**Hand-over after the visit: wooden cabinet for parish halls**

The customer fits out parish halls and small guesthouses. They want a free-standing two-door wooden cabinet on legs, with loose shelves, for table linen, crockery and files. Two groups share each cabinet, so each half needs its own lock. They expect to take 200 a year. Our works cost should stay under €700.

**Place.** It stands between two windows: at most 1,250 mm wide, 1,450 mm high and 550 mm out from the wall, keys included. Its back must touch the wall above a skirting board 20 mm thick and 150 mm high. The mop needs 200 mm clear underneath. Floors are up to 10 mm out of level. Rooms are heated in winter and damp in summer, about 40 to 65 % humidity.

**Storage.** Three shelves in each half, at least 450 mm wide and 340 mm deep, moved by hand without tools to at least six heights. Each half must also take two rows of files 320 mm high. A shelf of full files weighs 18 kg and may sag 2 mm. Shelves must come right out with the doors still on. Linen must stay free of dust.

**Use.** People pass close by with trays, so nothing may stand more than 30 mm out from the shut doors. A locked door must hold against a 150 N tug. Caretakers push the cabinet along the floor fully loaded. Two people carry it upstairs empty, so 75 kg is the limit.

**Children.** The empty cabinet must stay on its feet with both doors open at right angles. It must also not come over when a 25 kg child hangs on an open door.

**Design reasoning**

## What the hall does to a cabinet

I rate each shelf at 20 kg, a little above the 18 kg of files. Three cases size the structure:

- **Pushing it loaded.** 65 kg of cabinet and 6 × 20 kg on the shelves make 185 kg; 20 kg more on each bay floor would add about a fifth to the loads below. At a friction of 0.4 each foot drags with 185 × 9.81 × 0.4 / 4 = 181 N.
- **A child on a door.** 25 kg is 245 N, 0.54 m from the hinge pin.
- **Damp summers.** Solid oak moves about 0.3 % across the grain per 1 % of moisture. Over 440 mm and a 4 % change that is 5 mm.

## Two bays and a frame of legs

The carcass is 1,090 wide, 440 deep and 898 high. A divider makes two bays, each 516.5 wide and 860 high inside.

| Choice | Taken | Alternative, and why it loses |
|---|---|---|
| Panels | Oak-veneered plywood, 19 mm | Solid oak: moves 5 mm, and glued-up boards cost more |
| Base | Jointed oak frame | Legs on screwed plates: 181 N × 0.372 m = 67 Nm, or 1,100 N on screws 60 mm apart in 19 mm board |
| Doors | Rebated, with a lip over the carcass edge | Inset: its gap runs straight in, open to dust |
| Shelf supports | Fixed runners | Pegs: cheaper, but 24 loose pieces to lose in a shared hall |
| Door pull | The key, 24 mm out | A bow handle: finger room and bar exceed 30 mm, and it is one more part to pay for |

The works cost decides for veneered sheet, bought hardware and no handles.

## Legs that let the mop and the skirting in

The long rails are 62 high and 30 thick, with their lower edge 310 above the floor. The cross rails reach down to 234, or 227 with the feet screwed right in. The rear legs stand 25 mm in from the carcass back, so the skirting fits behind them.

A sideways push puts 181 N × 0.310 m = 56 Nm on a leg's tenon. At 38 × 12 mm its modulus is 2,888 mm³, so it sees 19 MPa. A push from front or back puts 181 × 0.262 = 47 Nm on a cross rail's round-ended tenon, 46 × 12 mm, which sees 13 MPa. If two feet catch, both double. Oak breaks at about 90 MPa.

M8 feet turn in steel inserts. They go 7 mm in and 15 mm out with 8 mm of thread still engaged. Right out, their stems may see 181 N × 34 mm = 6.2 Nm: about 230 MPa at the thread's core, and double if two feet catch. Plain steel yields at about 240, so stems of class 8.8 (640 MPa) must be specified before release.

## Shelves that move without tools

Each bay has eight runner levels at a pitch of 92. Shelves are 514.5 wide, 380 deep with their front strip, and 15 thick. They have 2 mm of side play, so a shelf pushed to one side still bears on 7 mm of flat runner at the other.

A plain shelf would tip once it was drawn 183 mm out. So a strip glued under the rear edge drops 14 mm behind the runners and stops the shelf after 2 mm. Lifted over them, the shelf comes free, and the hands must carry it.

Over 496.5 mm between runners, 200 N bends the shelf by 5WL³/384EI = 0.5 mm (E = 6,000 MPa), or about 1 mm after creep. A 12 mm shelf would reach 1.9 mm and leave little in hand.

## A door that keeps dust out and swings clear

The door is 22 thick. Its inner part, 12 mm thick, enters the opening by 11 mm with 2 mm of gap all round. The outer 10 mm forms a lip that covers 8 mm of carcass edge, 1 mm in front of it. Dust has to turn a corner to get in.

The 2 mm gap is needed. As the door opens, the corner of the lock case swings 1.0 mm towards the divider.

Cranked lift-off hinges put the pin 12 mm in front of the carcass's outer corner. At 115 degrees the door's inner part stands 7 mm outside the bay, so shelves, once lifted, draw straight out. The pin is 18 mm long and the gap above the shut door is 2 mm, so a locked door can't be lifted off.

A 30 N magnetic catch holds each door and stops it. The bolt throws 8 mm and enters the divider by 6. A brass keeper lines its hole, because only 2.5 mm of plywood is left between that hole and the groove for the front strip.

## Materials and processes at 200 a year

| Pieces | Material | Process, and what it asks |
|---|---|---|
| Top, bottom, sides, divider | Oak-veneered plywood, 19 | Routed from sheet; end holes bored in a jig |
| Door boards | Oak-veneered plywood with a light core of spruce strips (blockboard), 22 | Routed, grooved all round |
| Shelves; back | Plywood, 15; 9 | Routed at stock thickness |
| Front strips, door mouldings | Oak; cherry on shelves | Moulded in lengths and sawn; one door profile serves all eight pieces |
| Runners; shelf stops | Cherry, 14 × 10 | Planed strip, sawn; runners drilled, all 32 alike |
| Legs, rails | Solid oak | Planed and routed; the long rails' mortises chiselled square |
| Keepers | Brass sheet, 2.28 | Laser-cut, countersunk |

All wood is lacquered, with glue faces masked. Hinges, locks with keys, keyhole liners, catches, feet, inserts, dowels, screws and wall plugs are bought.

## Putting it together

1. Glue legs to cross rails, then long rails onto the legs. Fit inserts and feet.
2. Glue the front and end strips to the top and bottom. Screw the frame to the bottom, then fit the catches.
3. Fit strips and runners to the uprights, hinge halves to the sides and keepers to the divider.
4. Dowel and glue the uprights to the bottom, then the top onto them. Screw on the back, which holds the carcass square.
5. Glue the strips to the shelves and lift them in over the runners. Drop the finished doors onto their pins.
6. Level the feet, screw the back to the wall and set the catches in their slots.

## Check against the brief

| Target | Verdict |
|---|---|
| 1,250 × 550 × 1,450 mm | Met: 1,098 over the hinges, 475 over the keys, 1,285 with the feet out |
| Skirting 20 × 150 mm | Met: 25 mm free behind the legs and rear rail |
| 200 mm underneath | Met: 227 at the lowest setting |
| Floor 10 mm out | Met: 22 mm of adjustment |
| Shelves 450 × 340, six heights | Met: 514.5 × 380, eight heights |
| Two rows of files, 320 high | Met: 383 and 448 clear with one shelf at the fourth level |
| 18 kg, 2 mm sag | Met by calculation: 1 mm after creep at 20 kg |
| Shelves out with doors on | Met at 115 degrees |
| Dust | To be tested |
| Own lock in each half | Met: each door locks by itself, and the keys' bits are cut back 1 and 2 mm for different levers; a shared key would open both halves |
| 40 to 65 % humidity | To be tested; all wide panels are plywood |
| 30 mm from the doors | Met: 24 |
| 150 N tug | Keeper about 60 MPa; the bought lock to be tested |
| Pushed loaded | Base tenons 19 MPa by calculation; feet need the stronger stems; glued frame to be tested |
| 75 kg | Met: about 65 (0.082 m³ of plywood is 56 kg, with the doors' lighter core also counted at 680 kg/m³; solid wood 8, hardware 1) |
| Stands with both doors open | Met: carcass 117 Nm less doors 41 Nm leaves 76 Nm |
| Child on a door | **Missed free-standing**: 76 Nm / 0.56 m = 136 N at the door's edge tips it |
| €700 | Not costed; served by sheet panels, bought hardware and no handles; materials, bought parts and hours must be added up before release |

For the child, the back has two 5.5 mm holes 1,121 mm up. Screwed to the wall there, the cabinet pulls with about (245 × 0.56 − 76) / 1.12 = 55 N, and either screw must be able to hold that alone. The brief expects children, so this fixing is compulsory for every cabinet and must be put back after each move. The customer asked for a free-standing cabinet and has yet to be asked whether they agree to this. Two 5 × 60 mm pan-head screws and two 8 × 40 mm plugs for masonry must be packed with each one, and aren't in the model's parts list yet; a hollow wall needs anchors of its own. The hinge screws under that load are still to be tested.

Two more weak spots stay open. With its key taken out, an unlocked door has nothing to pull, and the key needs a part turn first or it slides out of the lock. Either the customer agrees to leave keys in unlocked doors, or the doors need a pull that keeps within the 30 mm. The doors have no stays, and that need is missed: swung right back, each meets the wall line √(0.54² − 0.45²) = 0.3 m outside the cabinet, where the window is. Stays must stop them between 115 and 180 degrees, keep clear of the shelves as they come out and let the doors lift off. Where they are fixed, and what load their screws take, must be worked out before release; the model doesn't have them.

design.py (build123d, millimetres) builds the pieces and their assembly, and ends with product, the parts list, where each made piece names the folder of its shop programs. Its other words: bodies: what moves as one, the first standing still; joins: how the copies of a body hold; joints: a tree, each at 0 in the pose drawn; after: joints that move first; lifts_off: kept on by its weight, or free to be pulled out; stops: copies that meet at the end of a range; followers: pushed along until they touch; order: each copy with the way it comes from, and how far; show: about six seconds of the product at work; comes_out: pulls right out; pushed: stays until it is moved on; carries: the load of its use; yearly: how many are made in a year; spec: the ratings, loads, sizes and flows of such a product.

FILE: design.py
"""Two-door oak cabinet with six loose shelves, on a leg frame."""
from build123d import *


LEFT, RIGHT = HANDS = -1, 1
PLAY, LET_IN = 0.2, 0.6  # of glued joints, and of hardware in its seat
EASE = 1  # broken edges

# Carcass
WIDTH, DEPTH, HEIGHT, BASE_H = 1090, 440, 1270, 372
PANEL, LIPPING = 19, 6
TONGUE_T, TONGUE_L, GROOVE = 6, 4, 4.5  # each lipping's tongue, and the depth of its groove
EDGING = 2  # on the ends of top and bottom
BACK_T, REBATE = 9, 12
INNER_H, INNER_D = HEIGHT - BASE_H - 2 * PANEL, DEPTH - BACK_T
FLOOR_Z, MID_Z, ROOF_Z = BASE_H + PANEL, (BASE_H + HEIGHT) / 2, HEIGHT - PANEL
BAY = (WIDTH - 3 * PANEL) / 2
BAY_X, SIDE_X = (BAY + PANEL) / 2, BAY + PANEL
DECK_L = WIDTH - 2 * EDGING
BACK_W, BACK_H = WIDTH - 2 * (PANEL - REBATE) - 1, INNER_H + 2 * REBATE - 1

# Dowels and screws
DOWEL_D, DOWEL_L, DOWEL_IN = 8, 30, 12
DOWEL_HOLE, FACE_BORE, EDGE_BORE = 8.1, DOWEL_IN + 1, DOWEL_L - DOWEL_IN + 1
DOWEL_Y = 50, 160, 280, 390
DOWELS = [(x, y) for x in (-SIDE_X, 0, SIDE_X) for y in DOWEL_Y]
SCREW_D, PILOT, CLEAR, PILOT_DEPTH, FACE_PILOT, EDGE_PILOT = 3, 2.1, 3.2, 15, 16, 20
KEEPER_SCREW, STRIKE_SCREW, SCREW, HINGE_SCREW, BASE_SCREW = 12, 20, 25, 30, 50  # lengths
PAN_D, PAN_L, PAN_HEAD, PAN_HIGH = 2.9, 19, 5.5, 2.4  # ISO 7049, in the catches' slots
BACK_SCREW_X, BACK_SCREW_Z = (-480, -240, 0, 240, 480), (-270, 0, 270)
BACK_SCREWS = [(x, s * (INNER_H + REBATE) / 2) for s in HANDS for x in BACK_SCREW_X]
BACK_SCREWS += [(s * (SIDE_X - (PANEL - REBATE) / 2), z) for s in (-1, 0, 1) for z in BACK_SCREW_Z]
WALL_HOLES = [(s * 495, 300) for s in HANDS]  # in the back, where the owner screws it to the wall against tipping

# Runners and shelves
RUNNER_H, RUNNER_OUT, RUNNER_Y = 14, 10, 50
LEVELS, PITCH, FIRST_LEVEL = 8, 92, 512
STOP_PLAY = 2
RUNNER_L = INNER_D - RUNNER_Y - 1 - RUNNER_OUT - STOP_PLAY  # leaves room behind for the shelves' stops
RUNNER_MID = RUNNER_Y + RUNNER_L / 2
RUNNER_HOLES = 22 - RUNNER_L / 2, RUNNER_L / 2 - 42  # runners that face left lie end for end, so the screws in the divider pass each other
RUNNER_Z = [FIRST_LEVEL + k * PITCH - RUNNER_H / 2 - MID_Z for k in range(LEVELS)]  # from mid-height
SHELF_W, SHELF_D, SHELF_T = BAY - 2, 380, 15
SHELVES = [(h, level) for h in HANDS for level in (1, 3, 6)]  # bay, level

# Doors: a slab that enters the bay, and a lip all round that covers the carcass edge
DOOR_T, SLAB_T, LIP, DOOR_R = 22, 12, 10, 2
SLAB_GAP, LIP_GAP = 2, 1
SLAB_W, SLAB_H, SLAB_Y = BAY - 2 * SLAB_GAP, INNER_H - 2 * SLAB_GAP, SLAB_T - LIP_GAP
DOOR_LIPPING, TONGUE_AT = 12, 13  # how far the oak reaches into the slab, and its tongue's middle under the inner face
BOARD_W, BOARD_H = SLAB_W - 2 * DOOR_LIPPING, SLAB_H - 2 * DOOR_LIPPING
OPEN = {LEFT: 86, RIGHT: 106}
PAST_SHELVES, WIDE_OPEN = 115, 270  # far enough to draw the shelves; folded right back, the door lies flat on the side

# Cranked lift-off hinges; the pin stands in front of the carcass's outer corner, so the door never binds on it
HINGE_L, HINGE_Z = 50, (-382, 382)
LEAF, KNUCKLE_D, PIN_D, PIN_L = 2, 8, 4, 18
FOLD_GAP = 1  # between the folded door and the side
AXIS_X, AXIS_Y = WIDTH / 2, SLAB_Y - DOOR_T - FOLD_GAP
LEAF_SCREW_Z, SEAT_R = (-17, 17), 2
HINGE_SCREW_Z = [z + dz for z in HINGE_Z for dz in LEAF_SCREW_Z]
SIDE_HINGE_HOLES = [(z, LIPPING + GROOVE, -PANEL / 2) for z in HINGE_SCREW_Z]

# Locks, measured from the key's axis, x toward the door's free edge
LOCK_W, LOCK_H, LOCK_T, LOCK_R, LOCK_Z = 42, 57, 10, 5, 910
BACKSET, KEY_DROP = 25, 14
# The first two screws go into the door's lipping, the others into its board
LOCK_HOLES = [(x, KEY_DROP + y) for x in (BACKSET - LOCK_R, BACKSET - LOCK_W + LOCK_R) for y in (LOCK_R - LOCK_H / 2, LOCK_H / 2 - LOCK_R)]
RIVET_D, LOCK_RIVETS = 2.5, ((-1, KEY_DROP - 15), (-5, KEY_DROP), (-1, KEY_DROP + 15))
BOLT_H, BOLT_T, BOLT_MID = 25, 4.6, 6.5
THROW, BOLT_L, BOLT_HEAD, NOTCH_W, NOTCH_Y = 8, 39, 14, 5, 6.3
LOCK_WALL, STUMP_D, STUMP_Y = 1, 4, 18
SHANK_D, BIT_W, BIT_R, KEY_PLAY = 5, 3, 9, 0.4
KEY_STEP = {LEFT: 1, RIGHT: 2}  # cut from the bit where it lifts the lever, so that neither key works the other lock
OVERTURN = 129  # before and past its one turn, until the bit meets the bolt's underside
BOW_L, BOW_T, BOW_HOLE, BOW_HOLE_AT, KEY_OUT = 20, 3, 5, (-5, 6.5), 24
BOW_SIDE = (9.5, 0), (11.5, 12), (7.5, BOW_L)  # half widths, from the outer end
KEY_X, KEY_Y = SLAB_W / 2 - BACKSET, LOCK_Z - KEY_DROP - MID_Z
LINER_W, LINER_H, LINER_L, LINER_DROP, LINER_TIGHT = 9, 16, 21, 3, 0.1  # oval, so that it stays in line with the lock's keyhole
FLANGE_OUT, FLANGE_T = 2, 1.5
KEEPER_W, KEEPER_H, KEEPER_T, KEEPER_R, KEEPER_Y = 26, 55, 2.28, 4, 23  # stock sheet
KEEPER_HOLES = (-22, -6), (22, 6)  # staggered, so that screws from both faces pass each other
SLOT_H, SLOT_W, SLOT_Y = BOLT_H + 4, BOLT_T + 2.4, SLAB_Y + BOLT_MID
MORTISE_H, MORTISE_W = SLOT_H + 3, SLOT_W + 2  # behind the keepers

# Magnetic catches and their strikes
CATCH_X, CATCH_L, CATCH_H, CATCH_D, CATCH_FLANGE, CATCH_SCREWS = 42.5, 47, 13, 18, 5, (-18.5, 18.5)
POLE_X, POLE_T, POLE_H, POLE_OUT, WINDOW_W, WINDOW_D = 12, 2.5, 8, 1, 5, 3
CATCH_SET = 4  # the slots let the catch be set to the shut door
STRIKE_Z, STRIKE_L, STRIKE_H, STRIKE_T, STRIKE_R = 400, 52, 14, 6, 6
STRIKE_SCREWS = -17.5, 17.5  # set in to clear the mitre of the door's lippings
PLATE_L, PLATE_H, PLATE_T, PLATE_OUT = 28, 11, 2, 0.5
CATCH_Y = SLAB_Y + STRIKE_T + PLATE_OUT + POLE_OUT
CATCH_HOLES = [(s * CATCH_X + x, CATCH_Y + CATCH_D / 2) for s in HANDS for x in CATCH_SCREWS]

# Base
RAIL_H, RAIL_T, SHADOW_H, SHADOW_IN, ROUND = 62, 30, 12, 6, 6
RAIL_Z = BASE_H - RAIL_H
LEG_W, LEG_X, LEG_Y, LEG_Z = 38, 432, (15, 400), 20  # the rear legs stand in from the back, clear of a skirting board
LEG_L = RAIL_Z - LEG_Z
CROSS_H, CROSS_T, CROSS_Z = 56, 20, 262
CROSS_L = LEG_Y[1] - LEG_Y[0] - RAIL_T
TENON_T, LEG_TENON_L, CROSS_TENON_W, CROSS_TENON_L = 12, 42, 46, 24  # a leg's tenon has the leg's full width
LEG_MORTISE, CROSS_MORTISE = LEG_TENON_L + 1, CROSS_TENON_L + 1  # depths
BASE_SCREW_X, BASE_SCREW_IN, BASE_SCREW_SEAT = (-495, -165, 165, 495), 4, 26
BASE_SCREW_D, BASE_PILOT, BASE_CLEAR, COUNTERBORE = 5, 3.5, 5.5, 13
BASE_SCREWS = [(x, y) for y in (LEG_Y[0] + BASE_SCREW_IN, LEG_Y[1] - BASE_SCREW_IN) for x in BASE_SCREW_X]
FOOT_D, FOOT_H, FOOT_R = 25, 12, 3
STEM_D, STEM_PITCH, STEM_L = 8, 1.25, 30  # thread M8
INSERT_D, INSERT_L, INSERT_BORE, INSERT_DEPTH = 13, 24, 11, 32  # screw-in insert M8 x 25
COLLAR_D, COLLAR_T = 16, 1  # its flange bears on the leg's end

C, MIN, MAX = Align.CENTER, Align.MIN, Align.MAX
X, Y, Z = Vector(1, 0, 0), Vector(0, 1, 0), Vector(0, 0, 1)


def bore(points, normal, d, depth):
    """Holes into the face that looks along normal."""
    with Locations(*[Plane(Vector(p), z_dir=normal) for p in points]):
        Hole(d / 2, depth)


def countersink(points, normal, depth, d=CLEAR, head=2 * SCREW_D):
    with Locations(*[Plane(Vector(p), z_dir=normal) for p in points]):
        CounterSinkHole(d / 2, head / 2, depth, counter_sink_angle=90)


def handed(part, hand):
    return part if hand == RIGHT else part.mirror(Plane.YZ)


# Panels lie with their inner face on z = 0 and the carcass front on y = 0; all are veneered plywood.
def panel(length, depth, thickness=PANEL):
    with BuildPart() as p:
        with Locations((0, LIPPING)):
            Box(length, depth - LIPPING, thickness, align=(C, MIN, MAX))
        with Locations((0, LIPPING, -thickness / 2)):
            Box(length, GROOVE, TONGUE_T + PLAY, align=(C, MIN, C), mode=Mode.SUBTRACT)
    return p.part


def rebated_panel(length, screws):
    with BuildPart() as p:
        add(panel(length, DEPTH))
        with Locations((0, INNER_D)):
            Box(length, BACK_T, REBATE, align=(C, MIN, MAX), mode=Mode.SUBTRACT)
        bore([(x, INNER_D, -REBATE / 2) for x in screws], Y, PILOT, EDGE_PILOT)
    return p.part


def make_top():
    with BuildPart() as p:
        add(rebated_panel(DECK_L, BACK_SCREW_X))
        bore(DOWELS, Z, DOWEL_HOLE, FACE_BORE)
    return p.part


def make_bottom():
    with BuildPart() as p:
        add(make_top())
        bore(CATCH_HOLES, Z, PILOT, PILOT_DEPTH)
        bore([(x, y, -PANEL) for x, y in BASE_SCREWS], -Z, BASE_PILOT, PILOT_DEPTH)
    return p.part


def runner_holes(hand):
    return [(hand * z, RUNNER_MID - hand * x) for z in RUNNER_Z for x in RUNNER_HOLES]


def bore_ends():
    for end in HANDS:
        bore([(end * INNER_H / 2, y, -PANEL / 2) for y in DOWEL_Y], end * X, DOWEL_HOLE, EDGE_BORE)


def make_side(hand):
    with BuildPart() as p:
        add(rebated_panel(INNER_H, BACK_SCREW_Z))
        bore(runner_holes(hand), Z, PILOT, FACE_PILOT)
        bore_ends()
        bore(SIDE_HINGE_HOLES, -Y, PILOT, EDGE_PILOT)
    return p.part


def make_divider():
    with BuildPart() as p:
        add(panel(INNER_H, INNER_D))
        for hand, face in (RIGHT, Plane.XY), (LEFT, Plane((0, 0, -PANEL), -X, -Z)):
            bore([face.from_local_coords(h) for h in runner_holes(hand)], face.z_dir, PILOT, FACE_PILOT)
            keeper = face.shift_origin(face.from_local_coords((hand * (LOCK_Z - MID_Z), KEEPER_Y)))
            with BuildSketch(keeper):
                RectangleRounded(KEEPER_H + LET_IN, KEEPER_W + LET_IN, KEEPER_R)
            extrude(amount=-KEEPER_T, mode=Mode.SUBTRACT)
            bore([keeper.from_local_coords(h) for h in KEEPER_HOLES], face.z_dir, PILOT, KEEPER_SCREW + 1)
        with BuildSketch(Pos(LOCK_Z - MID_Z, SLOT_Y)):
            SlotOverall(MORTISE_H, MORTISE_W)
        extrude(amount=-PANEL, mode=Mode.SUBTRACT)
        bore_ends()
        bore([(z, INNER_D, -PANEL / 2) for z in BACK_SCREW_Z], Y, PILOT, EDGE_PILOT)
    return p.part


def make_back():
    with BuildPart() as p:
        Box(BACK_W, BACK_H, BACK_T, align=(C, C, MAX))
        countersink(BACK_SCREWS, Z, BACK_T)
        bore(WALL_HOLES, Z, BASE_CLEAR, BACK_T)
    return p.part


def make_shelf():
    return panel(SHELF_W, SHELF_D, SHELF_T)


def make_shelf_stop():
    """Strip under a shelf's rear edge that drops behind the runners."""
    with BuildPart() as p:
        with Locations((0, SHELF_D)):
            Box(SHELF_W, RUNNER_OUT, RUNNER_H, align=(C, MAX, MIN))
        fillet(p.edges().filter_by(Axis.X).group_by(Axis.Z)[-1], EASE)
    return p.part


def lipping_section(width, butted=False):
    """Its inner side is -x; that edge stays square where other lippings butt on it."""
    w, t, tip = width / 2, TONGUE_T / 2, LIPPING + TONGUE_L
    half = [(w - EASE, 0), (w, EASE), (w, LIPPING), (t, LIPPING), (t, tip)]
    other = [(-x, y) for x, y in reversed(half)]
    return half + (other[:-2] + [(-w, 0)] if butted else other)


def make_lipping(length, width=PANEL, butted=False):
    """Solid strip that hides a panel's front edge, tongued into it."""
    with BuildPart() as p:
        with BuildSketch():
            Polygon(*lipping_section(width, butted), align=None)
        extrude(amount=length / 2, both=True)
    return p.part


def make_side_lipping():
    with BuildPart() as p:
        add(make_lipping(INNER_H))
        with Locations(*[(0, 0, z) for z in HINGE_Z]):  # hinge seats
            Box(PANEL, LEAF, HINGE_L + LET_IN, align=(C, MIN, C), mode=Mode.SUBTRACT)
        bore([(0, 0, z) for z in HINGE_SCREW_Z], -Y, CLEAR, LIPPING + TONGUE_L)
    return p.part


def make_edging():
    with BuildPart() as p:
        Box(EDGING, DEPTH, PANEL, align=(C, MIN, C))
    return p.part


def make_runner():
    with BuildPart() as p:
        Box(RUNNER_L, RUNNER_H, RUNNER_OUT, align=(C, C, MAX))
        fillet(p.edges().filter_by(Axis.X), EASE)
        with BuildSketch():  # round ends
            SlotOverall(RUNNER_L, RUNNER_H)
        extrude(amount=-RUNNER_OUT, mode=Mode.INTERSECT)
        countersink([(x, 0) for x in RUNNER_HOLES], Z, RUNNER_OUT)
    return p.part


def lock_holes(hand):
    return [(hand * (KEY_X + x), KEY_Y + y) for x, y in LOCK_HOLES]


def strike_holes(hand):
    return [(hand * (BAY_X - CATCH_X) + x, STRIKE_Z - MID_Z) for x in STRIKE_SCREWS]


def hinge_holes(hand, width):
    return [(-hand * width / 2, z, -SLAB_T / 2) for z in HINGE_SCREW_Z]


def make_door(hand):
    """The board inside the lippings; lies with its inner face on z = 0."""
    with BuildPart() as p:
        Box(BOARD_W, BOARD_H, DOOR_T, align=(C, C, MAX))
        with BuildSketch(Plane.XY.offset(-TONGUE_AT)):  # groove all round
            Rectangle(BOARD_W, BOARD_H)
            Rectangle(BOARD_W - 2 * GROOVE, BOARD_H - 2 * GROOVE, mode=Mode.SUBTRACT)
        extrude(amount=(TONGUE_T + PLAY) / 2, both=True, mode=Mode.SUBTRACT)
        with BuildSketch(Pos(hand * KEY_X, KEY_Y - LINER_DROP)):
            SlotOverall(LINER_H, LINER_W, rotation=90)
        extrude(amount=-DOOR_T, mode=Mode.SUBTRACT)
        bore(lock_holes(hand)[2:], Z, PILOT, FACE_PILOT)
        bore(hinge_holes(hand, BOARD_W), -hand * X, PILOT, EDGE_PILOT)
    return p.part


def door_edge(way):
    """The middle of that edge of the slab, with y pointing outward."""
    return Plane((way.X * SLAB_W / 2, way.Y * SLAB_H / 2, 0), way.cross(Z), Z)


def on_edge(way, points):
    return [door_edge(way).to_local_coords(Vector(p)) for p in points]


def door_lipping_section():
    with BuildSketch() as s:
        with Locations((-DOOR_LIPPING, -DOOR_T)):
            Rectangle(DOOR_LIPPING, DOOR_T, align=(MIN, MIN))
            Rectangle(DOOR_LIPPING + LIP, DOOR_T - SLAB_T, align=(MIN, MIN))
        with Locations((-DOOR_LIPPING, -TONGUE_AT)):
            Rectangle(TONGUE_L, TONGUE_T, align=(MAX, C))
        fillet(s.vertices().group_by(Axis.X)[-1].sort_by(Axis.Y)[0], DOOR_R)
        chamfer(s.vertices().group_by(Axis.Y)[-1].sort_by(Axis.X)[-1], EASE)
    return s.sketch


def make_door_lipping(length, pilots=()):
    """Oak moulding that forms the rebate and the lip, mitred at both ends; length is the slab's."""
    with BuildPart() as p:
        extrude(Plane.YZ * door_lipping_section(), length, both=True)
        for end in HANDS:
            split(bisect_by=Plane((end * length / 2, 0, 0), z_dir=(-end, 1, 0)))
        if pilots:
            bore(pilots, Z, PILOT, FACE_PILOT)
    return p.part


def make_lock_lipping(hand):
    return make_door_lipping(SLAB_H, on_edge(hand * X, lock_holes(hand)[:2]))


def make_strike_lipping(hand):
    return make_door_lipping(SLAB_W, on_edge(-Y, strike_holes(hand)))


def make_hinge_lipping():
    with BuildPart() as p:
        add(make_door_lipping(SLAB_H))
        with BuildSketch():  # hinge seats, in both faces of the rebate
            with Locations(*[(z, -LEAF) for z in HINGE_Z]):
                RectangleRounded(HINGE_L + 2 * SEAT_R, 2 * LIP, SEAT_R, align=(C, MIN))
        extrude(amount=-SLAB_T - LEAF, mode=Mode.SUBTRACT)
        bore([(z, 0, -SLAB_T / 2) for z in HINGE_SCREW_Z], Y, CLEAR, DOOR_LIPPING)
    return p.part


def make_long_rail():
    """Stands on its lower edge, the show face toward -y."""
    with BuildPart() as p:
        Box(WIDTH, RAIL_T, RAIL_H - SHADOW_H, align=(C, C, MIN))
        fillet(p.edges().filter_by(Axis.X).group_by(Axis.Z)[0], ROUND)
        with Locations((0, RAIL_T / 2, RAIL_H)):  # set back for the shadow gap
            Box(WIDTH - 2 * SHADOW_IN, RAIL_T - SHADOW_IN, SHADOW_H, align=(C, MAX, MAX))
        with BuildSketch(Plane.XZ):  # mitres for the legs' points
            with Locations((-LEG_X, 0), (LEG_X, 0)):
                RegularPolygon(LEG_W / 2, 4)
        extrude(amount=RAIL_T, both=True, mode=Mode.SUBTRACT)
        with Locations((-LEG_X, 0), (LEG_X, 0)):  # mortises, chiselled square
            Box(LEG_W + PLAY, TENON_T + PLAY, LEG_MORTISE, align=(C, C, MIN), mode=Mode.SUBTRACT)
        bore([(x, BASE_SCREW_IN) for x in BASE_SCREW_X], -Z, COUNTERBORE, BASE_SCREW_SEAT)
        countersink([(x, BASE_SCREW_IN, BASE_SCREW_SEAT) for x in BASE_SCREW_X], -Z, RAIL_H, BASE_CLEAR, 2 * BASE_SCREW_D)
    return p.part


def make_leg():
    """Lies along x with the mitre's shoulders on x = 0, its inner face up."""
    with BuildPart() as p:
        with BuildSketch(Plane.YZ.offset(-LEG_L)):
            RectangleRounded(LEG_W, RAIL_T, ROUND)
        extrude(amount=LEG_L + LEG_W / 2)
        with BuildSketch():
            Polygon((-LEG_L, -LEG_W / 2), (0, -LEG_W / 2), (LEG_W / 2, 0), (0, LEG_W / 2), (-LEG_L, LEG_W / 2), align=None)
        extrude(amount=RAIL_T, both=True, mode=Mode.INTERSECT)
        Box(LEG_TENON_L, LEG_W, TENON_T, align=(MIN, C, C))
        with BuildSketch(Pos(CROSS_Z - RAIL_Z, 0, RAIL_T / 2)):
            SlotOverall(CROSS_TENON_W + PLAY, TENON_T + PLAY)
        extrude(amount=-CROSS_MORTISE, mode=Mode.SUBTRACT)
        bore([(-LEG_L, 0, 0)], -X, INSERT_BORE, INSERT_DEPTH)
    return p.part


def make_cross_rail():
    with BuildPart() as p:
        with BuildSketch(Plane.YZ):
            RectangleRounded(CROSS_H, CROSS_T, ROUND)
        extrude(amount=CROSS_L / 2, both=True)
        with BuildSketch(Plane.YZ):  # tenons, rounded to their mortises
            SlotOverall(CROSS_TENON_W, TENON_T)
        extrude(amount=CROSS_L / 2 + CROSS_TENON_L, both=True)
    return p.part


def make_keeper():
    with BuildPart() as p:
        with BuildSketch():
            RectangleRounded(KEEPER_H, KEEPER_W, KEEPER_R)
            with Locations((0, SLOT_Y - KEEPER_Y)):
                RectangleRounded(SLOT_H, SLOT_W, EASE, mode=Mode.SUBTRACT)
        extrude(amount=-KEEPER_T)
        countersink(KEEPER_HOLES, Z, KEEPER_T)
    return p.part


# Bought hardware
def make_foot():
    with BuildPart() as p:
        Cylinder(FOOT_D / 2, FOOT_H, align=(C, C, MIN))
        fillet(p.edges().filter_by(GeomType.CIRCLE), FOOT_R)
        Cylinder(STEM_D / 2, FOOT_H + STEM_L, align=(C, C, MIN))
        chamfer(p.edges().group_by(Axis.Z)[-1], EASE)
    return p.part


def keyhole():
    with BuildSketch() as s:
        Circle(SHANK_D / 2 + KEY_PLAY)
        with Locations((0, -BIT_R / 2)):
            SlotOverall(BIT_R + 2 * KEY_PLAY, BIT_W + 2 * KEY_PLAY, rotation=90)
    return s.sketch

def make_liner():
    """The flange bears on z = 0; the spigot guides the key's bit right up to the lock."""
    with BuildPart() as p:
        for wider, length in (2 * FLANGE_OUT, FLANGE_T), (LINER_TIGHT, -LINER_L):
            with BuildSketch():
                SlotOverall(LINER_H + wider, LINER_W + wider, rotation=90)
            extrude(amount=length)
        chamfer(p.edges().group_by(Axis.Z)[0] + p.edges().group_by(Axis.Z)[-1], EASE / 2)
        extrude(Pos(0, LINER_DROP) * keyhole(), LINER_L, both=True, mode=Mode.SUBTRACT)
        chamfer(p.faces().sort_by(Axis.Z)[-1].inner_wires()[0].edges(), EASE)  # leads the key in
    return p.part


def hinge_leaf(line, own, other):
    """A strip bent along line, with its half of the knuckle at the origin and room for the other half."""
    with BuildPart() as p:
        with BuildSketch():
            with BuildLine():
                FilletPolyline(*line, radius=LEAF)
            trace(line_width=LEAF)
        extrude(amount=HINGE_L / 2, both=True)
        Cylinder(KNUCKLE_D / 2 + LET_IN, HINGE_L / 2, align=(C, C, other), mode=Mode.SUBTRACT)
        Cylinder(KNUCKLE_D / 2, HINGE_L / 2, align=(C, C, own))
    return p.part


def make_pin_leaf(hand):
    x, y = -LEAF / 2, LEAF / 2 - AXIS_Y
    with BuildPart() as p:
        add(hinge_leaf([(-PANEL, y), (x, y), (x, 0)], MAX, MIN))
        Cylinder(PIN_D / 2, PIN_L, align=(C, C, MIN))
        countersink([(-PANEL / 2, -AXIS_Y, z) for z in LEAF_SCREW_Z], -Y, LEAF)
    return handed(p.part, hand)

def make_door_leaf(hand):
    wall, lip = BAY_X + SLAB_W / 2 - AXIS_X, -LIP_GAP - AXIS_Y
    x, y = wall - LEAF / 2, lip - LEAF / 2
    with BuildPart() as p:
        add(hinge_leaf([(x, lip + SLAB_T), (x, y), (-y, y), (0, 0)], MIN, MAX))
        Hole(PIN_D / 2 + 0.05, PIN_L + 1)
        countersink([(wall, lip + SLAB_T / 2, z) for z in LEAF_SCREW_Z], X, LEAF)
    return handed(p.part, hand)


def make_lock(hand):
    # The sprung lever that holds the bolt at both ends lies inside the bought case
    with BuildPart() as p:
        with BuildSketch(Pos(BACKSET, KEY_DROP)) as case:
            Rectangle(LOCK_W, LOCK_H, align=(MAX, C))
            fillet(case.vertices().group_by(Axis.X)[0], LOCK_R)
        extrude(amount=LOCK_T)
        with Locations((BACKSET, KEY_DROP, BOLT_MID)):
            Box(BOLT_L + PLAY, BOLT_H + PLAY, BOLT_T + PLAY, align=(MAX, C, C), mode=Mode.SUBTRACT)
        with Locations((0, 0, LOCK_T / 2)):
            Cylinder(BIT_R + KEY_PLAY, LOCK_T - 2 * LOCK_WALL, mode=Mode.SUBTRACT)
        with Locations((0, STUMP_Y, LOCK_T / 2)):
            Cylinder(STUMP_D / 2, LOCK_T)
        extrude(keyhole(), LOCK_WALL, mode=Mode.SUBTRACT)
        countersink([(x, y, LOCK_T) for x, y in LOCK_HOLES], Z, LOCK_T)
        bore([(x, y, LOCK_T) for x, y in LOCK_RIVETS], Z, RIVET_D, LOCK_WALL / 2)
    return handed(p.part, hand)


def make_bolt(hand):
    with BuildPart() as p:
        with BuildSketch(Plane.XY.offset(BOLT_MID)):
            with Locations((BACKSET, KEY_DROP)):
                Rectangle(BOLT_L, BOLT_H, align=(MAX, C))
            with Locations((BACKSET - BOLT_HEAD, NOTCH_Y)):  # room for the key
                Rectangle(BOLT_L, BOLT_H, align=(MAX, MAX), mode=Mode.SUBTRACT)
            with Locations((-THROW / 2, BIT_R + KEY_PLAY)):  # the notch that the bit drives
                Rectangle(NOTCH_W, BIT_R, align=(C, MAX), mode=Mode.SUBTRACT)
            with Locations((-THROW / 2, STUMP_Y)):  # the slot that ends the throw
                SlotCenterToCenter(THROW, STUMP_D + 0.05, mode=Mode.SUBTRACT)
        extrude(amount=BOLT_T / 2, both=True)
    return handed(p.part, hand)


def make_key(hand):
    end, tip = -DOOR_T - KEY_OUT, LOCK_T - LOCK_WALL - PLAY / 2
    with BuildPart() as p:
        with BuildSketch(Plane.YZ.shift_origin((0, 0, end))) as bow:
            Polygon(*BOW_SIDE, *[(-y, z) for y, z in reversed(BOW_SIDE)], align=None)
            fillet(bow.vertices(), BOW_T)
            with Locations(BOW_HOLE_AT):
                Circle(BOW_HOLE / 2, mode=Mode.SUBTRACT)
        extrude(amount=BOW_T / 2, both=True)
        with BuildSketch(Plane.XY.offset(tip)):
            Circle(SHANK_D / 2)
        extrude(amount=end + BOW_L - 1 - tip)
        with BuildSketch(Plane.XY.offset(tip)):  # bit
            with Locations((0, -BIT_R / 2)):
                SlotOverall(BIT_R, BIT_W, rotation=90)
        extrude(amount=LOCK_WALL + PLAY / 2 - tip)
        with Locations((0, KEY_STEP[hand] - BIT_R, LOCK_WALL)):  # the lever's step, clear of the bolt
            Box(2 * BIT_W, BIT_W, BOLT_MID - BOLT_T / 2 - PLAY - LOCK_WALL, align=(C, MAX, MIN), mode=Mode.SUBTRACT)
    return p.part


def make_poles():
    """Two steel poles and the magnet between them."""
    with BuildPart() as p:
        with Locations(*[(s * POLE_X, -POLE_OUT, CATCH_H / 2) for s in HANDS]):
            Box(POLE_T, CATCH_D - 2, POLE_H, align=(C, MIN, C))
        with Locations((0, CATCH_D / 2, CATCH_H / 2)):
            Box(2 * POLE_X, CATCH_D / 2, POLE_H)
    return p.part


def make_catch():
    with BuildPart() as p:
        Box(CATCH_L, CATCH_D, CATCH_H, align=(C, MIN, MIN))
        fillet(p.edges().filter_by(Axis.Y).group_by(Axis.Z)[-1], EASE)
        with Locations((0, 0, CATCH_H / 2)):  # the front is recessed between and beside the poles
            Box(2 * POLE_X, POLE_OUT, POLE_H, align=(C, MIN, C), mode=Mode.SUBTRACT)
            with Locations(*[(x, 0) for x in CATCH_SCREWS]):
                Box(WINDOW_W, WINDOW_D, POLE_H, align=(C, MIN, C), mode=Mode.SUBTRACT)
        for floor, width in (0, CLEAR), (CATCH_FLANGE, PAN_HEAD + LET_IN):  # slots, and wells for the screw heads
            with BuildSketch(Plane.XY.offset(floor)):
                with Locations(*[(x, CATCH_D / 2) for x in CATCH_SCREWS]):
                    SlotCenterToCenter(CATCH_SET, width, rotation=90)
            extrude(amount=CATCH_H, mode=Mode.SUBTRACT)
        add(make_poles(), mode=Mode.SUBTRACT)
    return p.part


def make_strike_plate():
    with BuildPart() as p:
        with Locations((0, 0, STRIKE_T + PLATE_OUT)):
            Box(PLATE_L, PLATE_H, PLATE_T, align=(C, C, MAX))
    return p.part


def make_strike():
    with BuildPart() as p:
        with BuildSketch():
            RectangleRounded(STRIKE_L, STRIKE_H, STRIKE_R)
        extrude(amount=STRIKE_T)
        fillet(p.edges().group_by(Axis.Z)[-1], EASE)
        countersink([(x, 0, STRIKE_T) for x in STRIKE_SCREWS], Z, STRIKE_T)
        add(make_strike_plate(), mode=Mode.SUBTRACT)
    return p.part


def make_insert():
    with BuildPart() as p:
        Cylinder(INSERT_D / 2, INSERT_L, align=(C, C, MIN))
        Cylinder(COLLAR_D / 2, COLLAR_T, align=(C, C, MAX))
        Hole(STEM_D / 2)
    return p.part


def make_dowel():
    with BuildPart() as p:
        Cylinder(DOWEL_D / 2, DOWEL_L, align=(C, C, MIN))
        chamfer(p.edges().filter_by(GeomType.CIRCLE), EASE)
    return p.part


def make_screw(length, d=SCREW_D):
    with BuildPart() as p:
        with BuildSketch(Plane.XZ):
            Polygon((0, 0), (0, -length), (d / 2, 1.2 * d - length), (d / 2, -d / 2), (d, 0), align=None)
        revolve(axis=Axis.Z)
    return p.part


def make_pan_screw():
    with BuildPart() as p:
        Cylinder(PAN_HEAD / 2, PAN_HIGH, align=(C, C, MIN))
        fillet(p.edges().group_by(Axis.Z)[-1], EASE)
        Cylinder(PAN_D / 2, PAN_L, align=(C, C, MAX))
        chamfer(p.edges().group_by(Axis.Z)[0], EASE)
    return p.part


# Places
def at(origin, z_dir, x_dir=None):
    return Plane(origin=origin, x_dir=x_dir, z_dir=z_dir).location


def wall(x, facing, y=0, z=0):
    """On an upright face that looks to the left or right; its y is the cabinet's."""
    return at((x + facing * PANEL / 2, y, MID_Z + z), facing * X, -facing * Z)


def swung(hand):
    axis = Pos(hand * AXIS_X, AXIS_Y)
    return axis * Rot(Z=hand * OPEN[hand]) * axis.inverse()


DOOR = {h: swung(h) * at((h * BAY_X, SLAB_Y, MID_Z), Y, -X) for h in HANDS}
EDGE = {h: [DOOR[h] * door_edge(way).location for way in (Y, -h * X, h * X, -Y)] for h in HANDS}  # top, hinge, lock, strike
LOCK = {h: DOOR[h] * Pos(h * KEY_X, KEY_Y) for h in HANDS}
STRIKE = [DOOR[h] * Pos(h * (BAY_X - CATCH_X), STRIKE_Z - MID_Z) for h in HANDS]
HINGES = {h: [Pos(h * AXIS_X, AXIS_Y, MID_Z + z) for z in HINGE_Z] for h in HANDS}
CATCHES = [Pos(h * CATCH_X, CATCH_Y, FLOOR_Z) for h in HANDS]
KEEPERS = [wall(0, h, KEEPER_Y, LOCK_Z - MID_Z) for h in HANDS]
BACK = at((0, DEPTH, MID_Z), Y, -X)
RUNNER_FACES = (-SIDE_X, RIGHT), (0, LEFT), (0, RIGHT), (SIDE_X, LEFT)
RUNNERS = [wall(x, f, RUNNER_MID, z) * Pos(0, 0, RUNNER_OUT) * Rot(Z=90 * f) for x, f in RUNNER_FACES for z in RUNNER_Z]
SHELF = [at((h * BAY_X, RUNNER_Y, FIRST_LEVEL + level * PITCH), -Z, -X) for h, level in SHELVES]
DECK_Z = BASE_H + PANEL / 2, HEIGHT - PANEL / 2
LEGS = [(h * LEG_X, y) for y in LEG_Y for h in HANDS]

if __name__ == "__main__":
    runner, shelf, leg, foot, insert = make_runner(), make_shelf(), make_leg(), make_foot(), make_insert()
    rail, cross_rail, dowel, edging = make_long_rail(), make_cross_rail(), make_dowel(), make_edging()
    long_lipping, side_lipping, shelf_lipping = make_lipping(DECK_L, butted=True), make_side_lipping(), make_lipping(SHELF_W, SHELF_T)
    top_lipping, hinge_lipping = make_door_lipping(SLAB_W), make_hinge_lipping()
    keeper, liner, screw, hinge_screw = make_keeper(), make_liner(), make_screw(SCREW), make_screw(HINGE_SCREW)
    assembly = Compound(children=[
        Pos(0, 0, FLOOR_Z) * make_bottom(),  # Bottom-1
        at((0, 0, ROOF_Z), -Z, -X) * make_top(),  # Top-1
        wall(-SIDE_X, RIGHT) * make_side(LEFT),  # Left side-1
        wall(SIDE_X, LEFT) * make_side(RIGHT),  # Right side-1
        wall(0, LEFT) * make_divider(),  # Divider-1
        BACK * make_back(),  # Back-1
        *[Pos(0, 0, z) * Rot(Y=turn) * long_lipping for z, turn in zip(DECK_Z, (90, -90))],  # Long lipping
        *[at((h * SIDE_X, 0, MID_Z), h * Z, h * X) * side_lipping for h in HANDS],  # Side lipping
        Pos(0, 0, MID_Z) * make_lipping(INNER_H),  # Divider lipping-1
        *[Pos(h * (DECK_L + EDGING) / 2, 0, z) * edging for z in DECK_Z for h in HANDS],  # Edging
        *[Pos(x, y, z) * dowel for z in (FLOOR_Z - DOWEL_IN, ROOF_Z + DOWEL_IN - DOWEL_L) for x, y in DOWELS],  # Dowel
        *[place * runner for place in RUNNERS],  # Runner
        *[place * shelf for place in SHELF],  # Shelf
        *[place * Pos(0, 0, -SHELF_T / 2) * Rot(Y=90) * shelf_lipping for place in SHELF],  # Shelf lipping
        *[place * make_shelf_stop() for place in SHELF],  # Shelf stop
        *[Pos(0, y, RAIL_Z) * Rot(Z=turn) * rail for y, turn in zip(LEG_Y, (0, 180))],  # Long rail
        *[at((x, y, RAIL_Z), Y if y == LEG_Y[0] else -Y, Z) * leg for x, y in LEGS],  # Leg
        *[at((h * LEG_X, sum(LEG_Y) / 2, CROSS_Z), X, Y) * cross_rail for h in HANDS],  # Cross rail
        *[Pos(x, y, LEG_Z) * insert for x, y in LEGS],  # Insert
        *[Pos(x, y) * foot for x, y in LEGS],  # Foot
        DOOR[LEFT] * make_door(LEFT),  # Left door-1
        DOOR[RIGHT] * make_door(RIGHT),  # Right door-1
        *[EDGE[h][0] * top_lipping for h in HANDS],  # Door top lipping
        *[EDGE[h][1] * hinge_lipping for h in HANDS],  # Door hinge lipping
        EDGE[LEFT][2] * make_lock_lipping(LEFT),  # Left lock lipping-1
        EDGE[RIGHT][2] * make_lock_lipping(RIGHT),  # Right lock lipping-1
        EDGE[LEFT][3] * make_strike_lipping(LEFT),  # Left strike lipping-1
        EDGE[RIGHT][3] * make_strike_lipping(RIGHT),  # Right strike lipping-1
        *[place * make_pin_leaf(LEFT) for place in HINGES[LEFT]],  # Left pin leaf
        *[place * make_pin_leaf(RIGHT) for place in HINGES[RIGHT]],  # Right pin leaf
        *[swung(LEFT) * place * make_door_leaf(LEFT) for place in HINGES[LEFT]],  # Left door leaf
        *[swung(RIGHT) * place * make_door_leaf(RIGHT) for place in HINGES[RIGHT]],  # Right door leaf
        LOCK[LEFT] * make_lock(LEFT),  # Left lock-1
        LOCK[RIGHT] * make_lock(RIGHT),  # Right lock-1
        LOCK[LEFT] * make_bolt(LEFT),  # Left bolt-1
        LOCK[RIGHT] * make_bolt(RIGHT),  # Right bolt-1
        LOCK[LEFT] * make_key(LEFT),  # Left key-1
        LOCK[RIGHT] * make_key(RIGHT),  # Right key-1
        *[LOCK[h] * at((0, -LINER_DROP, -DOOR_T), -Z, -X) * liner for h in HANDS],  # Keyhole liner
        *[place * keeper for place in KEEPERS],  # Keeper
        *[place * make_catch() for place in CATCHES],  # Catch
        *[place * make_poles() for place in CATCHES],  # Catch magnet
        *[place * make_strike() for place in STRIKE],  # Strike
        *[place * make_strike_plate() for place in STRIKE],  # Strike plate
        *[BACK * Pos(x, z) * screw for x, z in BACK_SCREWS],  # Back screw
        *[place * Pos(x, 0) * screw for place in RUNNERS for x in RUNNER_HOLES],  # Runner screw
        *[at((h * SIDE_X, 0, MID_Z + z), -Y) * hinge_screw for h in HANDS for z in HINGE_SCREW_Z],  # Pin leaf screw
        *[DOOR[h] * at(p, -h * X) * hinge_screw for h in HANDS for p in hinge_holes(h, SLAB_W)],  # Door leaf screw
        *[DOOR[h] * Pos(x, y, LOCK_T) * screw for h in HANDS for x, y in lock_holes(h)],  # Lock screw
        *[DOOR[h] * Pos(x, y, STRIKE_T) * make_screw(STRIKE_SCREW) for h in HANDS for x, y in strike_holes(h)],  # Strike screw
        *[Pos(x, y, FLOOR_Z + CATCH_FLANGE) * make_pan_screw() for x, y in CATCH_HOLES],  # Catch screw
        *[place * Pos(x, y) * make_screw(KEEPER_SCREW) for place in KEEPERS for x, y in KEEPER_HOLES],  # Keeper screw
        *[at((x, y, RAIL_Z + BASE_SCREW_SEAT), -Z) * make_screw(BASE_SCREW, BASE_SCREW_D) for x, y in BASE_SCREWS],  # Base screw
    ])


def copies(name, last, first=1):
    return [f"{name}-{k}" for k in range(first, last + 1)]


def share(name, count, k):
    """The k-th lot of count copies."""
    return copies(name, (k + 1) * count, k * count + 1)


def put(names, way, travel):
    return {"put": [names] if isinstance(names, str) else names, "from": way, "travel": travel}


def made(material, finish, *names):
    return {n: {"folder": n.lower().replace(" ", "_"), "material": material, "finish": finish} for n in names}


def bought(what, material, finish, *names):
    return {n: {"bought": what, "material": material, "finish": finish} for n in names}


def wood_screws(d, length, *names):
    return {n: {"bought": f"WOOD {d}x{length}"} for n in names}


def door_lippings(k, side):
    return [f"Door top lipping-{k + 1}", f"Door hinge lipping-{k + 1}", f"{side} lock lipping-1", f"{side} strike lipping-1"]


def door_parts(k, side):
    return [f"{side} door-1", *door_lippings(k, side), f"{side} lock-1", f"Keyhole liner-{k + 1}", f"Strike-{k + 1}", f"Strike plate-{k + 1}",
            *copies(f"{side} door leaf", 2), *share("Door leaf screw", 4, k), *share("Lock screw", 4, k), *share("Strike screw", 2, k)]


def door_joints(k, side, hand):
    door, lock = f"{side.lower()} door", Plane(LOCK[hand])
    return [
        {"name": door, "type": "hinge", "on": "carcass", "moves": door, "at": HINGES[hand][0].position, "axis": hand * Z,
         "range": [-OPEN[hand], WIDE_OPEN - OPEN[hand]], "lifts_off": True},
        {"name": f"{side.lower()} key", "type": "turn-slide", "on": door, "moves": f"{side.lower()} key", "at": lock.origin, "axis": -lock.z_dir,
         "range": {"slide": [0, LOCK_T + DOOR_T + 5], "turn": sorted((-hand * OVERTURN, hand * (360 + OVERTURN)))},
         "comes_out": True},  # only with its bit down; turned, it is the door's pull
        {"name": f"{side.lower()} bolt", "type": "slide", "on": door, "moves": f"{side.lower()} bolt", "at": lock.origin, "axis": hand * lock.x_dir,
         "range": [0, THROW], "holds_by": [f"{side} lock-1", f"{side} bolt-1"]}]  # held by the lock's own lever, which is undrawn


def door_steps(k, side, hand):
    inside, hinge_edge = Plane(DOOR[hand]).z_dir, -hand * Plane(DOOR[hand]).x_dir
    return [
        {"group": side + " door", "steps": [
            {"put": [f"{side} door-1"]}, *[put(name, Plane(edge).y_dir, 30) for name, edge in zip(door_lippings(k, side), EDGE[hand])],
            put(f"Keyhole liner-{k + 1}", -inside, 30),
            put([f"{side} lock-1", f"{side} bolt-1"], inside, 15), put(share("Lock screw", 4, k), inside, 30),
            put([f"Strike-{k + 1}", f"Strike plate-{k + 1}"], inside, 15), put(share("Strike screw", 2, k), inside, 25),
            put(copies(f"{side} door leaf", 2), hinge_edge, 30), put(share("Door leaf screw", 4, k), hinge_edge, 35),
            put(f"{side} key-1", -inside, 40)]},
        {"put": [f"@{side} door"], "path": [(PIN_L + 2) * Z, -60 * Y]}]


def runner_steps(face, way):
    return put(share("Runner", LEVELS, face), way, 15), put(share("Runner screw", len(RUNNER_HOLES) * LEVELS, face), way, 30)


def side_steps(k, side, hand):
    return {"group": side + " side", "steps": [
        {"put": [f"{side} side-1"]}, put(f"Side lipping-{k + 1}", -Y, 15), *runner_steps(3 * k, -hand * X),
        put(copies(f"{side} pin leaf", 2), -Y, 15), put(share("Pin leaf screw", 4, k), -Y, 35)]}


def deck_steps(k, name):
    return {"group": name, "steps": [
        {"put": [f"{name}-1"]}, put(f"Long lipping-{k + 1}", -Y, 15), put(f"Edging-{2 * k + 1}", -X, 10), put(f"Edging-{2 * k + 2}", X, 10)]}


SIDES = (0, "Left", LEFT), (1, "Right", RIGHT)
UPRIGHTS, DECKS = ("Left side-1", "Divider-1", "Right side-1"), ("Bottom-1", "Top-1")
SHUT = {f"{side.lower()} door": -OPEN[hand] for _, side, hand in SIDES}
WIDE = {f"{side.lower()} door": PAST_SHELVES - OPEN[hand] for _, side, hand in SIDES}

product = {
    "name": "Two-door oak cabinet on legs",
    "yearly": 200,
    "pieces": {
        **made("plywood", "oak", "Top", "Bottom", "Left side", "Right side", "Divider"),
        **made("plywood", "oak", "Left door", "Right door"),
        **made("plywood", "walnut", "Back"),  # plain plywood under brown lacquer
        **made("plywood", "cherry", "Shelf"),
        **made("cherry", "cherry", "Shelf lipping", "Shelf stop", "Runner"),
        **made("oak", "oak", "Long lipping", "Side lipping", "Divider lipping", "Edging", "Long rail", "Cross rail", "Leg"),
        **made("oak", "oak", "Door top lipping", "Door hinge lipping", "Left lock lipping", "Right lock lipping", "Left strike lipping", "Right strike lipping"),
        **made("brass C260", "brass", "Keeper"),
        "Foot": {"bought": "levelling glide M8 x 30, brass cap 25 across with a nylon sole", "material": "steel", "finish": "brass", "threads": [
            {"male": True, "d": STEM_D, "pitch": STEM_PITCH, "from": [0, 0, FOOT_H], "to": [0, 0, FOOT_H + STEM_L]}]},

        "Insert": {"bought": "flanged screw-in insert for wood M8 x 25", "material": "steel", "finish": "zinc steel", "threads": [
            {"male": False, "d": STEM_D, "pitch": STEM_PITCH, "from": [0, 0, -COLLAR_T], "to": [0, 0, INSERT_L]},
            {"male": True, "d": INSERT_D, "pitch": -2.5, "from": [0, 0, 0], "to": [0, 0, INSERT_L]}]},
        **bought("fluted dowel 8 x 30", "beech", "beech", "Dowel"),
        # Each hinge is sold with both halves, each lock with its key and each catch with its strike; they are fitted apart
        **bought("cranked lift-off hinge 50 mm, 270 degrees, left, pin half", "brass", "brass", "Left pin leaf"),
        **bought("cranked lift-off hinge 50 mm, 270 degrees, right, pin half", "brass", "brass", "Right pin leaf"),
        **bought("cranked lift-off hinge 50 mm, 270 degrees, left, door half", "brass", "brass", "Left door leaf"),
        **bought("cranked lift-off hinge 50 mm, 270 degrees, right, door half", "brass", "brass", "Right door leaf"),
        **bought("lever cupboard lock, backset 25, left, key pattern 1", "steel", "nickel", "Left lock", "Left bolt"),
        **bought("lever cupboard lock, backset 25, right, key pattern 2", "steel", "nickel", "Right lock", "Right bolt"),
        **bought("bit key for the cupboard lock, pattern 1", "brass", "brass", "Left key"),
        **bought("bit key for the cupboard lock, pattern 2", "brass", "brass", "Right key"),
        **bought("flanged keyhole bush 9 x 16 x 21, ribbed, to press in", "brass", "brass", "Keyhole liner"),
        **bought("magnetic catch 30 N", "PS", "#f1ead2 plastic", "Catch"),
        **bought("magnetic catch 30 N", "steel", "blackened steel", "Catch magnet"),  # a ferrite block between steel poles
        **bought("strike for the magnetic catch", "PS", "#f1ead2 plastic", "Strike"),
        **bought("strike for the magnetic catch", "steel", "zinc steel", "Strike plate"),
        **wood_screws(SCREW_D, SCREW, "Back screw", "Runner screw", "Lock screw"),
        **wood_screws(SCREW_D, HINGE_SCREW, "Pin leaf screw", "Door leaf screw"),
        **wood_screws(SCREW_D, STRIKE_SCREW, "Strike screw"),
        "Catch screw": {"bought": f"TAPPING {PAN_D}x{PAN_L}"},
        **wood_screws(SCREW_D, KEEPER_SCREW, "Keeper screw"),
        **wood_screws(BASE_SCREW_D, BASE_SCREW, "Base screw"),
    },

    "bodies": {
        "carcass": ["Bottom-1"],
        **{f"{side.lower()} door": door_parts(k, side) for k, side, _ in SIDES},
        **{f"{side.lower()} key": [f"{side} key-1"] for _, side, _ in SIDES},
        **{f"{side.lower()} bolt": [f"{side} bolt-1"] for _, side, _ in SIDES},
        **{f"shelf {k}": [f"Shelf-{k}", f"Shelf lipping-{k}", f"Shelf stop-{k}"] for k in range(1, 7)},
        **{f"foot {k}": [f"Foot-{k}"] for k in range(1, 5)},
    },
    "joins": [
        *[[deck, upright, "glue"] for deck in DECKS for upright in UPRIGHTS],
        *[[name, board, "glue"] for k, deck in enumerate(DECKS) for j, upright in enumerate(UPRIGHTS)
          for name in share("Dowel", 4, 3 * k + j) for board in (deck, upright)],
        *[[name, deck, "glue"] for k, deck in enumerate(DECKS) for name in (f"Long lipping-{k + 1}", *share("Edging", 2, k))],
        *[[name, upright, "glue"] for name, upright in zip(("Side lipping-1", "Divider lipping-1", "Side lipping-2"), UPRIGHTS)],
        *[[name, f"{side} door-1", "glue"] for k, side, _ in SIDES for name in door_lippings(k, side)],
        *[[f"{name}-{k}", f"Shelf-{k}", "glue"] for k in range(1, 7) for name in ("Shelf lipping", "Shelf stop")],
        *[[f"Leg-{k + 1}", rail, "glue"] for k in range(4) for rail in (f"Long rail-{k // 2 + 1}", f"Cross rail-{k % 2 + 1}")],
        *[[f"Keyhole liner-{k + 1}", f"{side} door-1", "press"] for k, side, _ in SIDES],
    ],
    "joints": [
        *[joint for side in SIDES for joint in door_joints(*side)],
        # A shelf that is lifted over the runners comes out and goes back in at any of the eight levels; the joint is its play at the present one
        *[{"name": f"shelf {k}", "type": "slide", "on": "carcass", "moves": f"shelf {k}", "at": place.position, "axis": -Y,
           "range": [place.position.Y + SHELF_D - INNER_D, STOP_PLAY], "lifts_off": True, "after": WIDE}
          for k, place in enumerate(SHELF, 1)],
        # In use the foot stays on the floor and its corner of the cabinet rises
        *[{"name": f"foot {k}", "type": "screw", "on": "carcass", "moves": f"foot {k}", "at": [x, y, LEG_Z], "axis": Z, "pitch": STEM_PITCH,
           "range": [(LEG_Z - COLLAR_T - z) / STEM_PITCH * 360 for z in (FOOT_H + STEM_L, FOOT_H)], "comes_out": True} for k, (x, y) in enumerate(LEGS, 1)],
    ],
    "stops": [
        # The magnet also holds the door shut at this stop, with about 30 N
        *[{"joint": f"{side.lower()} door", "at": -OPEN[hand], "between": [f"Strike plate-{k + 1}", f"Catch magnet-{k + 1}"]} for k, side, hand in SIDES],
        *[{"joint": f"{side.lower()} door", "at": WIDE_OPEN - OPEN[hand], "between": [f"{side} door-1", f"{side} side-1"]} for _, side, hand in SIDES],
        *[{"joint": f"shelf {k}", "at": STOP_PLAY, "between": [f"Shelf stop-{k}", f"Runner-{(h + 1) * LEVELS + level + 1}"]}
          for k, (h, level) in enumerate(SHELVES, 1)],
    ],
    "followers": [{"joint": f"{side.lower()} bolt", "between": [f"{side} bolt-1", f"{side} key-1"], "pushed": True} for _, side, _ in SIDES],
    "order": [
        {"put": share("Leg", 2, 0)}, put(copies("Cross rail", 2), Y, 30), put(share("Leg", 2, 1), Y, 30), put(copies("Long rail", 2), Z, 50),
        put(copies("Insert", 4), -Z, 30), put(copies("Foot", 4), -Z, 30),
        deck_steps(0, "Bottom"), put("@Bottom", Z, 20), put(copies("Base screw", 8), -Z, 80), put(share("Dowel", 12, 0), Z, 20),
        # The catches are set in their slots and tightened last, once the doors hang
        *[put([f"Catch-{k}", f"Catch magnet-{k}"], Z, 20) for k in (1, 2)], put(copies("Catch screw", 4), Z, 30),
        *[side_steps(*side) for side in SIDES],
        {"group": "Divider", "steps": [
            {"put": ["Divider-1"]}, put("Divider lipping-1", -Y, 15),
            *[step for k, _, hand in SIDES for step in (
                *runner_steps(k + 1, hand * X), put(f"Keeper-{k + 1}", hand * X, 10), put(share("Keeper screw", 2, k), hand * X, 20))]]},
        put("@Left side", Z, 25), put("@Divider", Z, 25), put("@Right side", Z, 25), put(share("Dowel", 12, 1), Z, 25),
        deck_steps(1, "Top"), put("@Top", Z, 20),
        put("Back-1", Y, 15), put(copies("Back screw", len(BACK_SCREWS)), Y, 30),
        *[step for k in range(1, 7) for step in (
            {"group": f"shelf {k}", "steps": [{"put": [f"Shelf-{k}"]}, put(f"Shelf lipping-{k}", -Y, 15), put(f"Shelf stop-{k}", -Z, 15)]},
            {"put": [f"@shelf {k}"], "path": [(RUNNER_H + 2) * Z, -(DEPTH + 10) * Y]})],
        *[step for side in SIDES for step in door_steps(*side)],
    ],
    "show": [
        {"move": SHUT, "seconds": 1.4},
        {"move": {"left key.turn": -360, "right key.turn": 360}, "seconds": 0.8},
        {"move": {"left key.turn": 0, "right key.turn": 0}, "seconds": 0.8},
        {"move": WIDE, "seconds": 1.4},
    ],
    "carries": [{"on": copies("Shelf", 6), "newtons": 6 * 200}],  # 20 kg on each shelf
    "spec": {"work": [{"drive": f"{side} key.turn", "by": "finger", "out": f"{side} bolt", "travel": THROW, "newtons": 10} for side in ("left", "right")]},
}
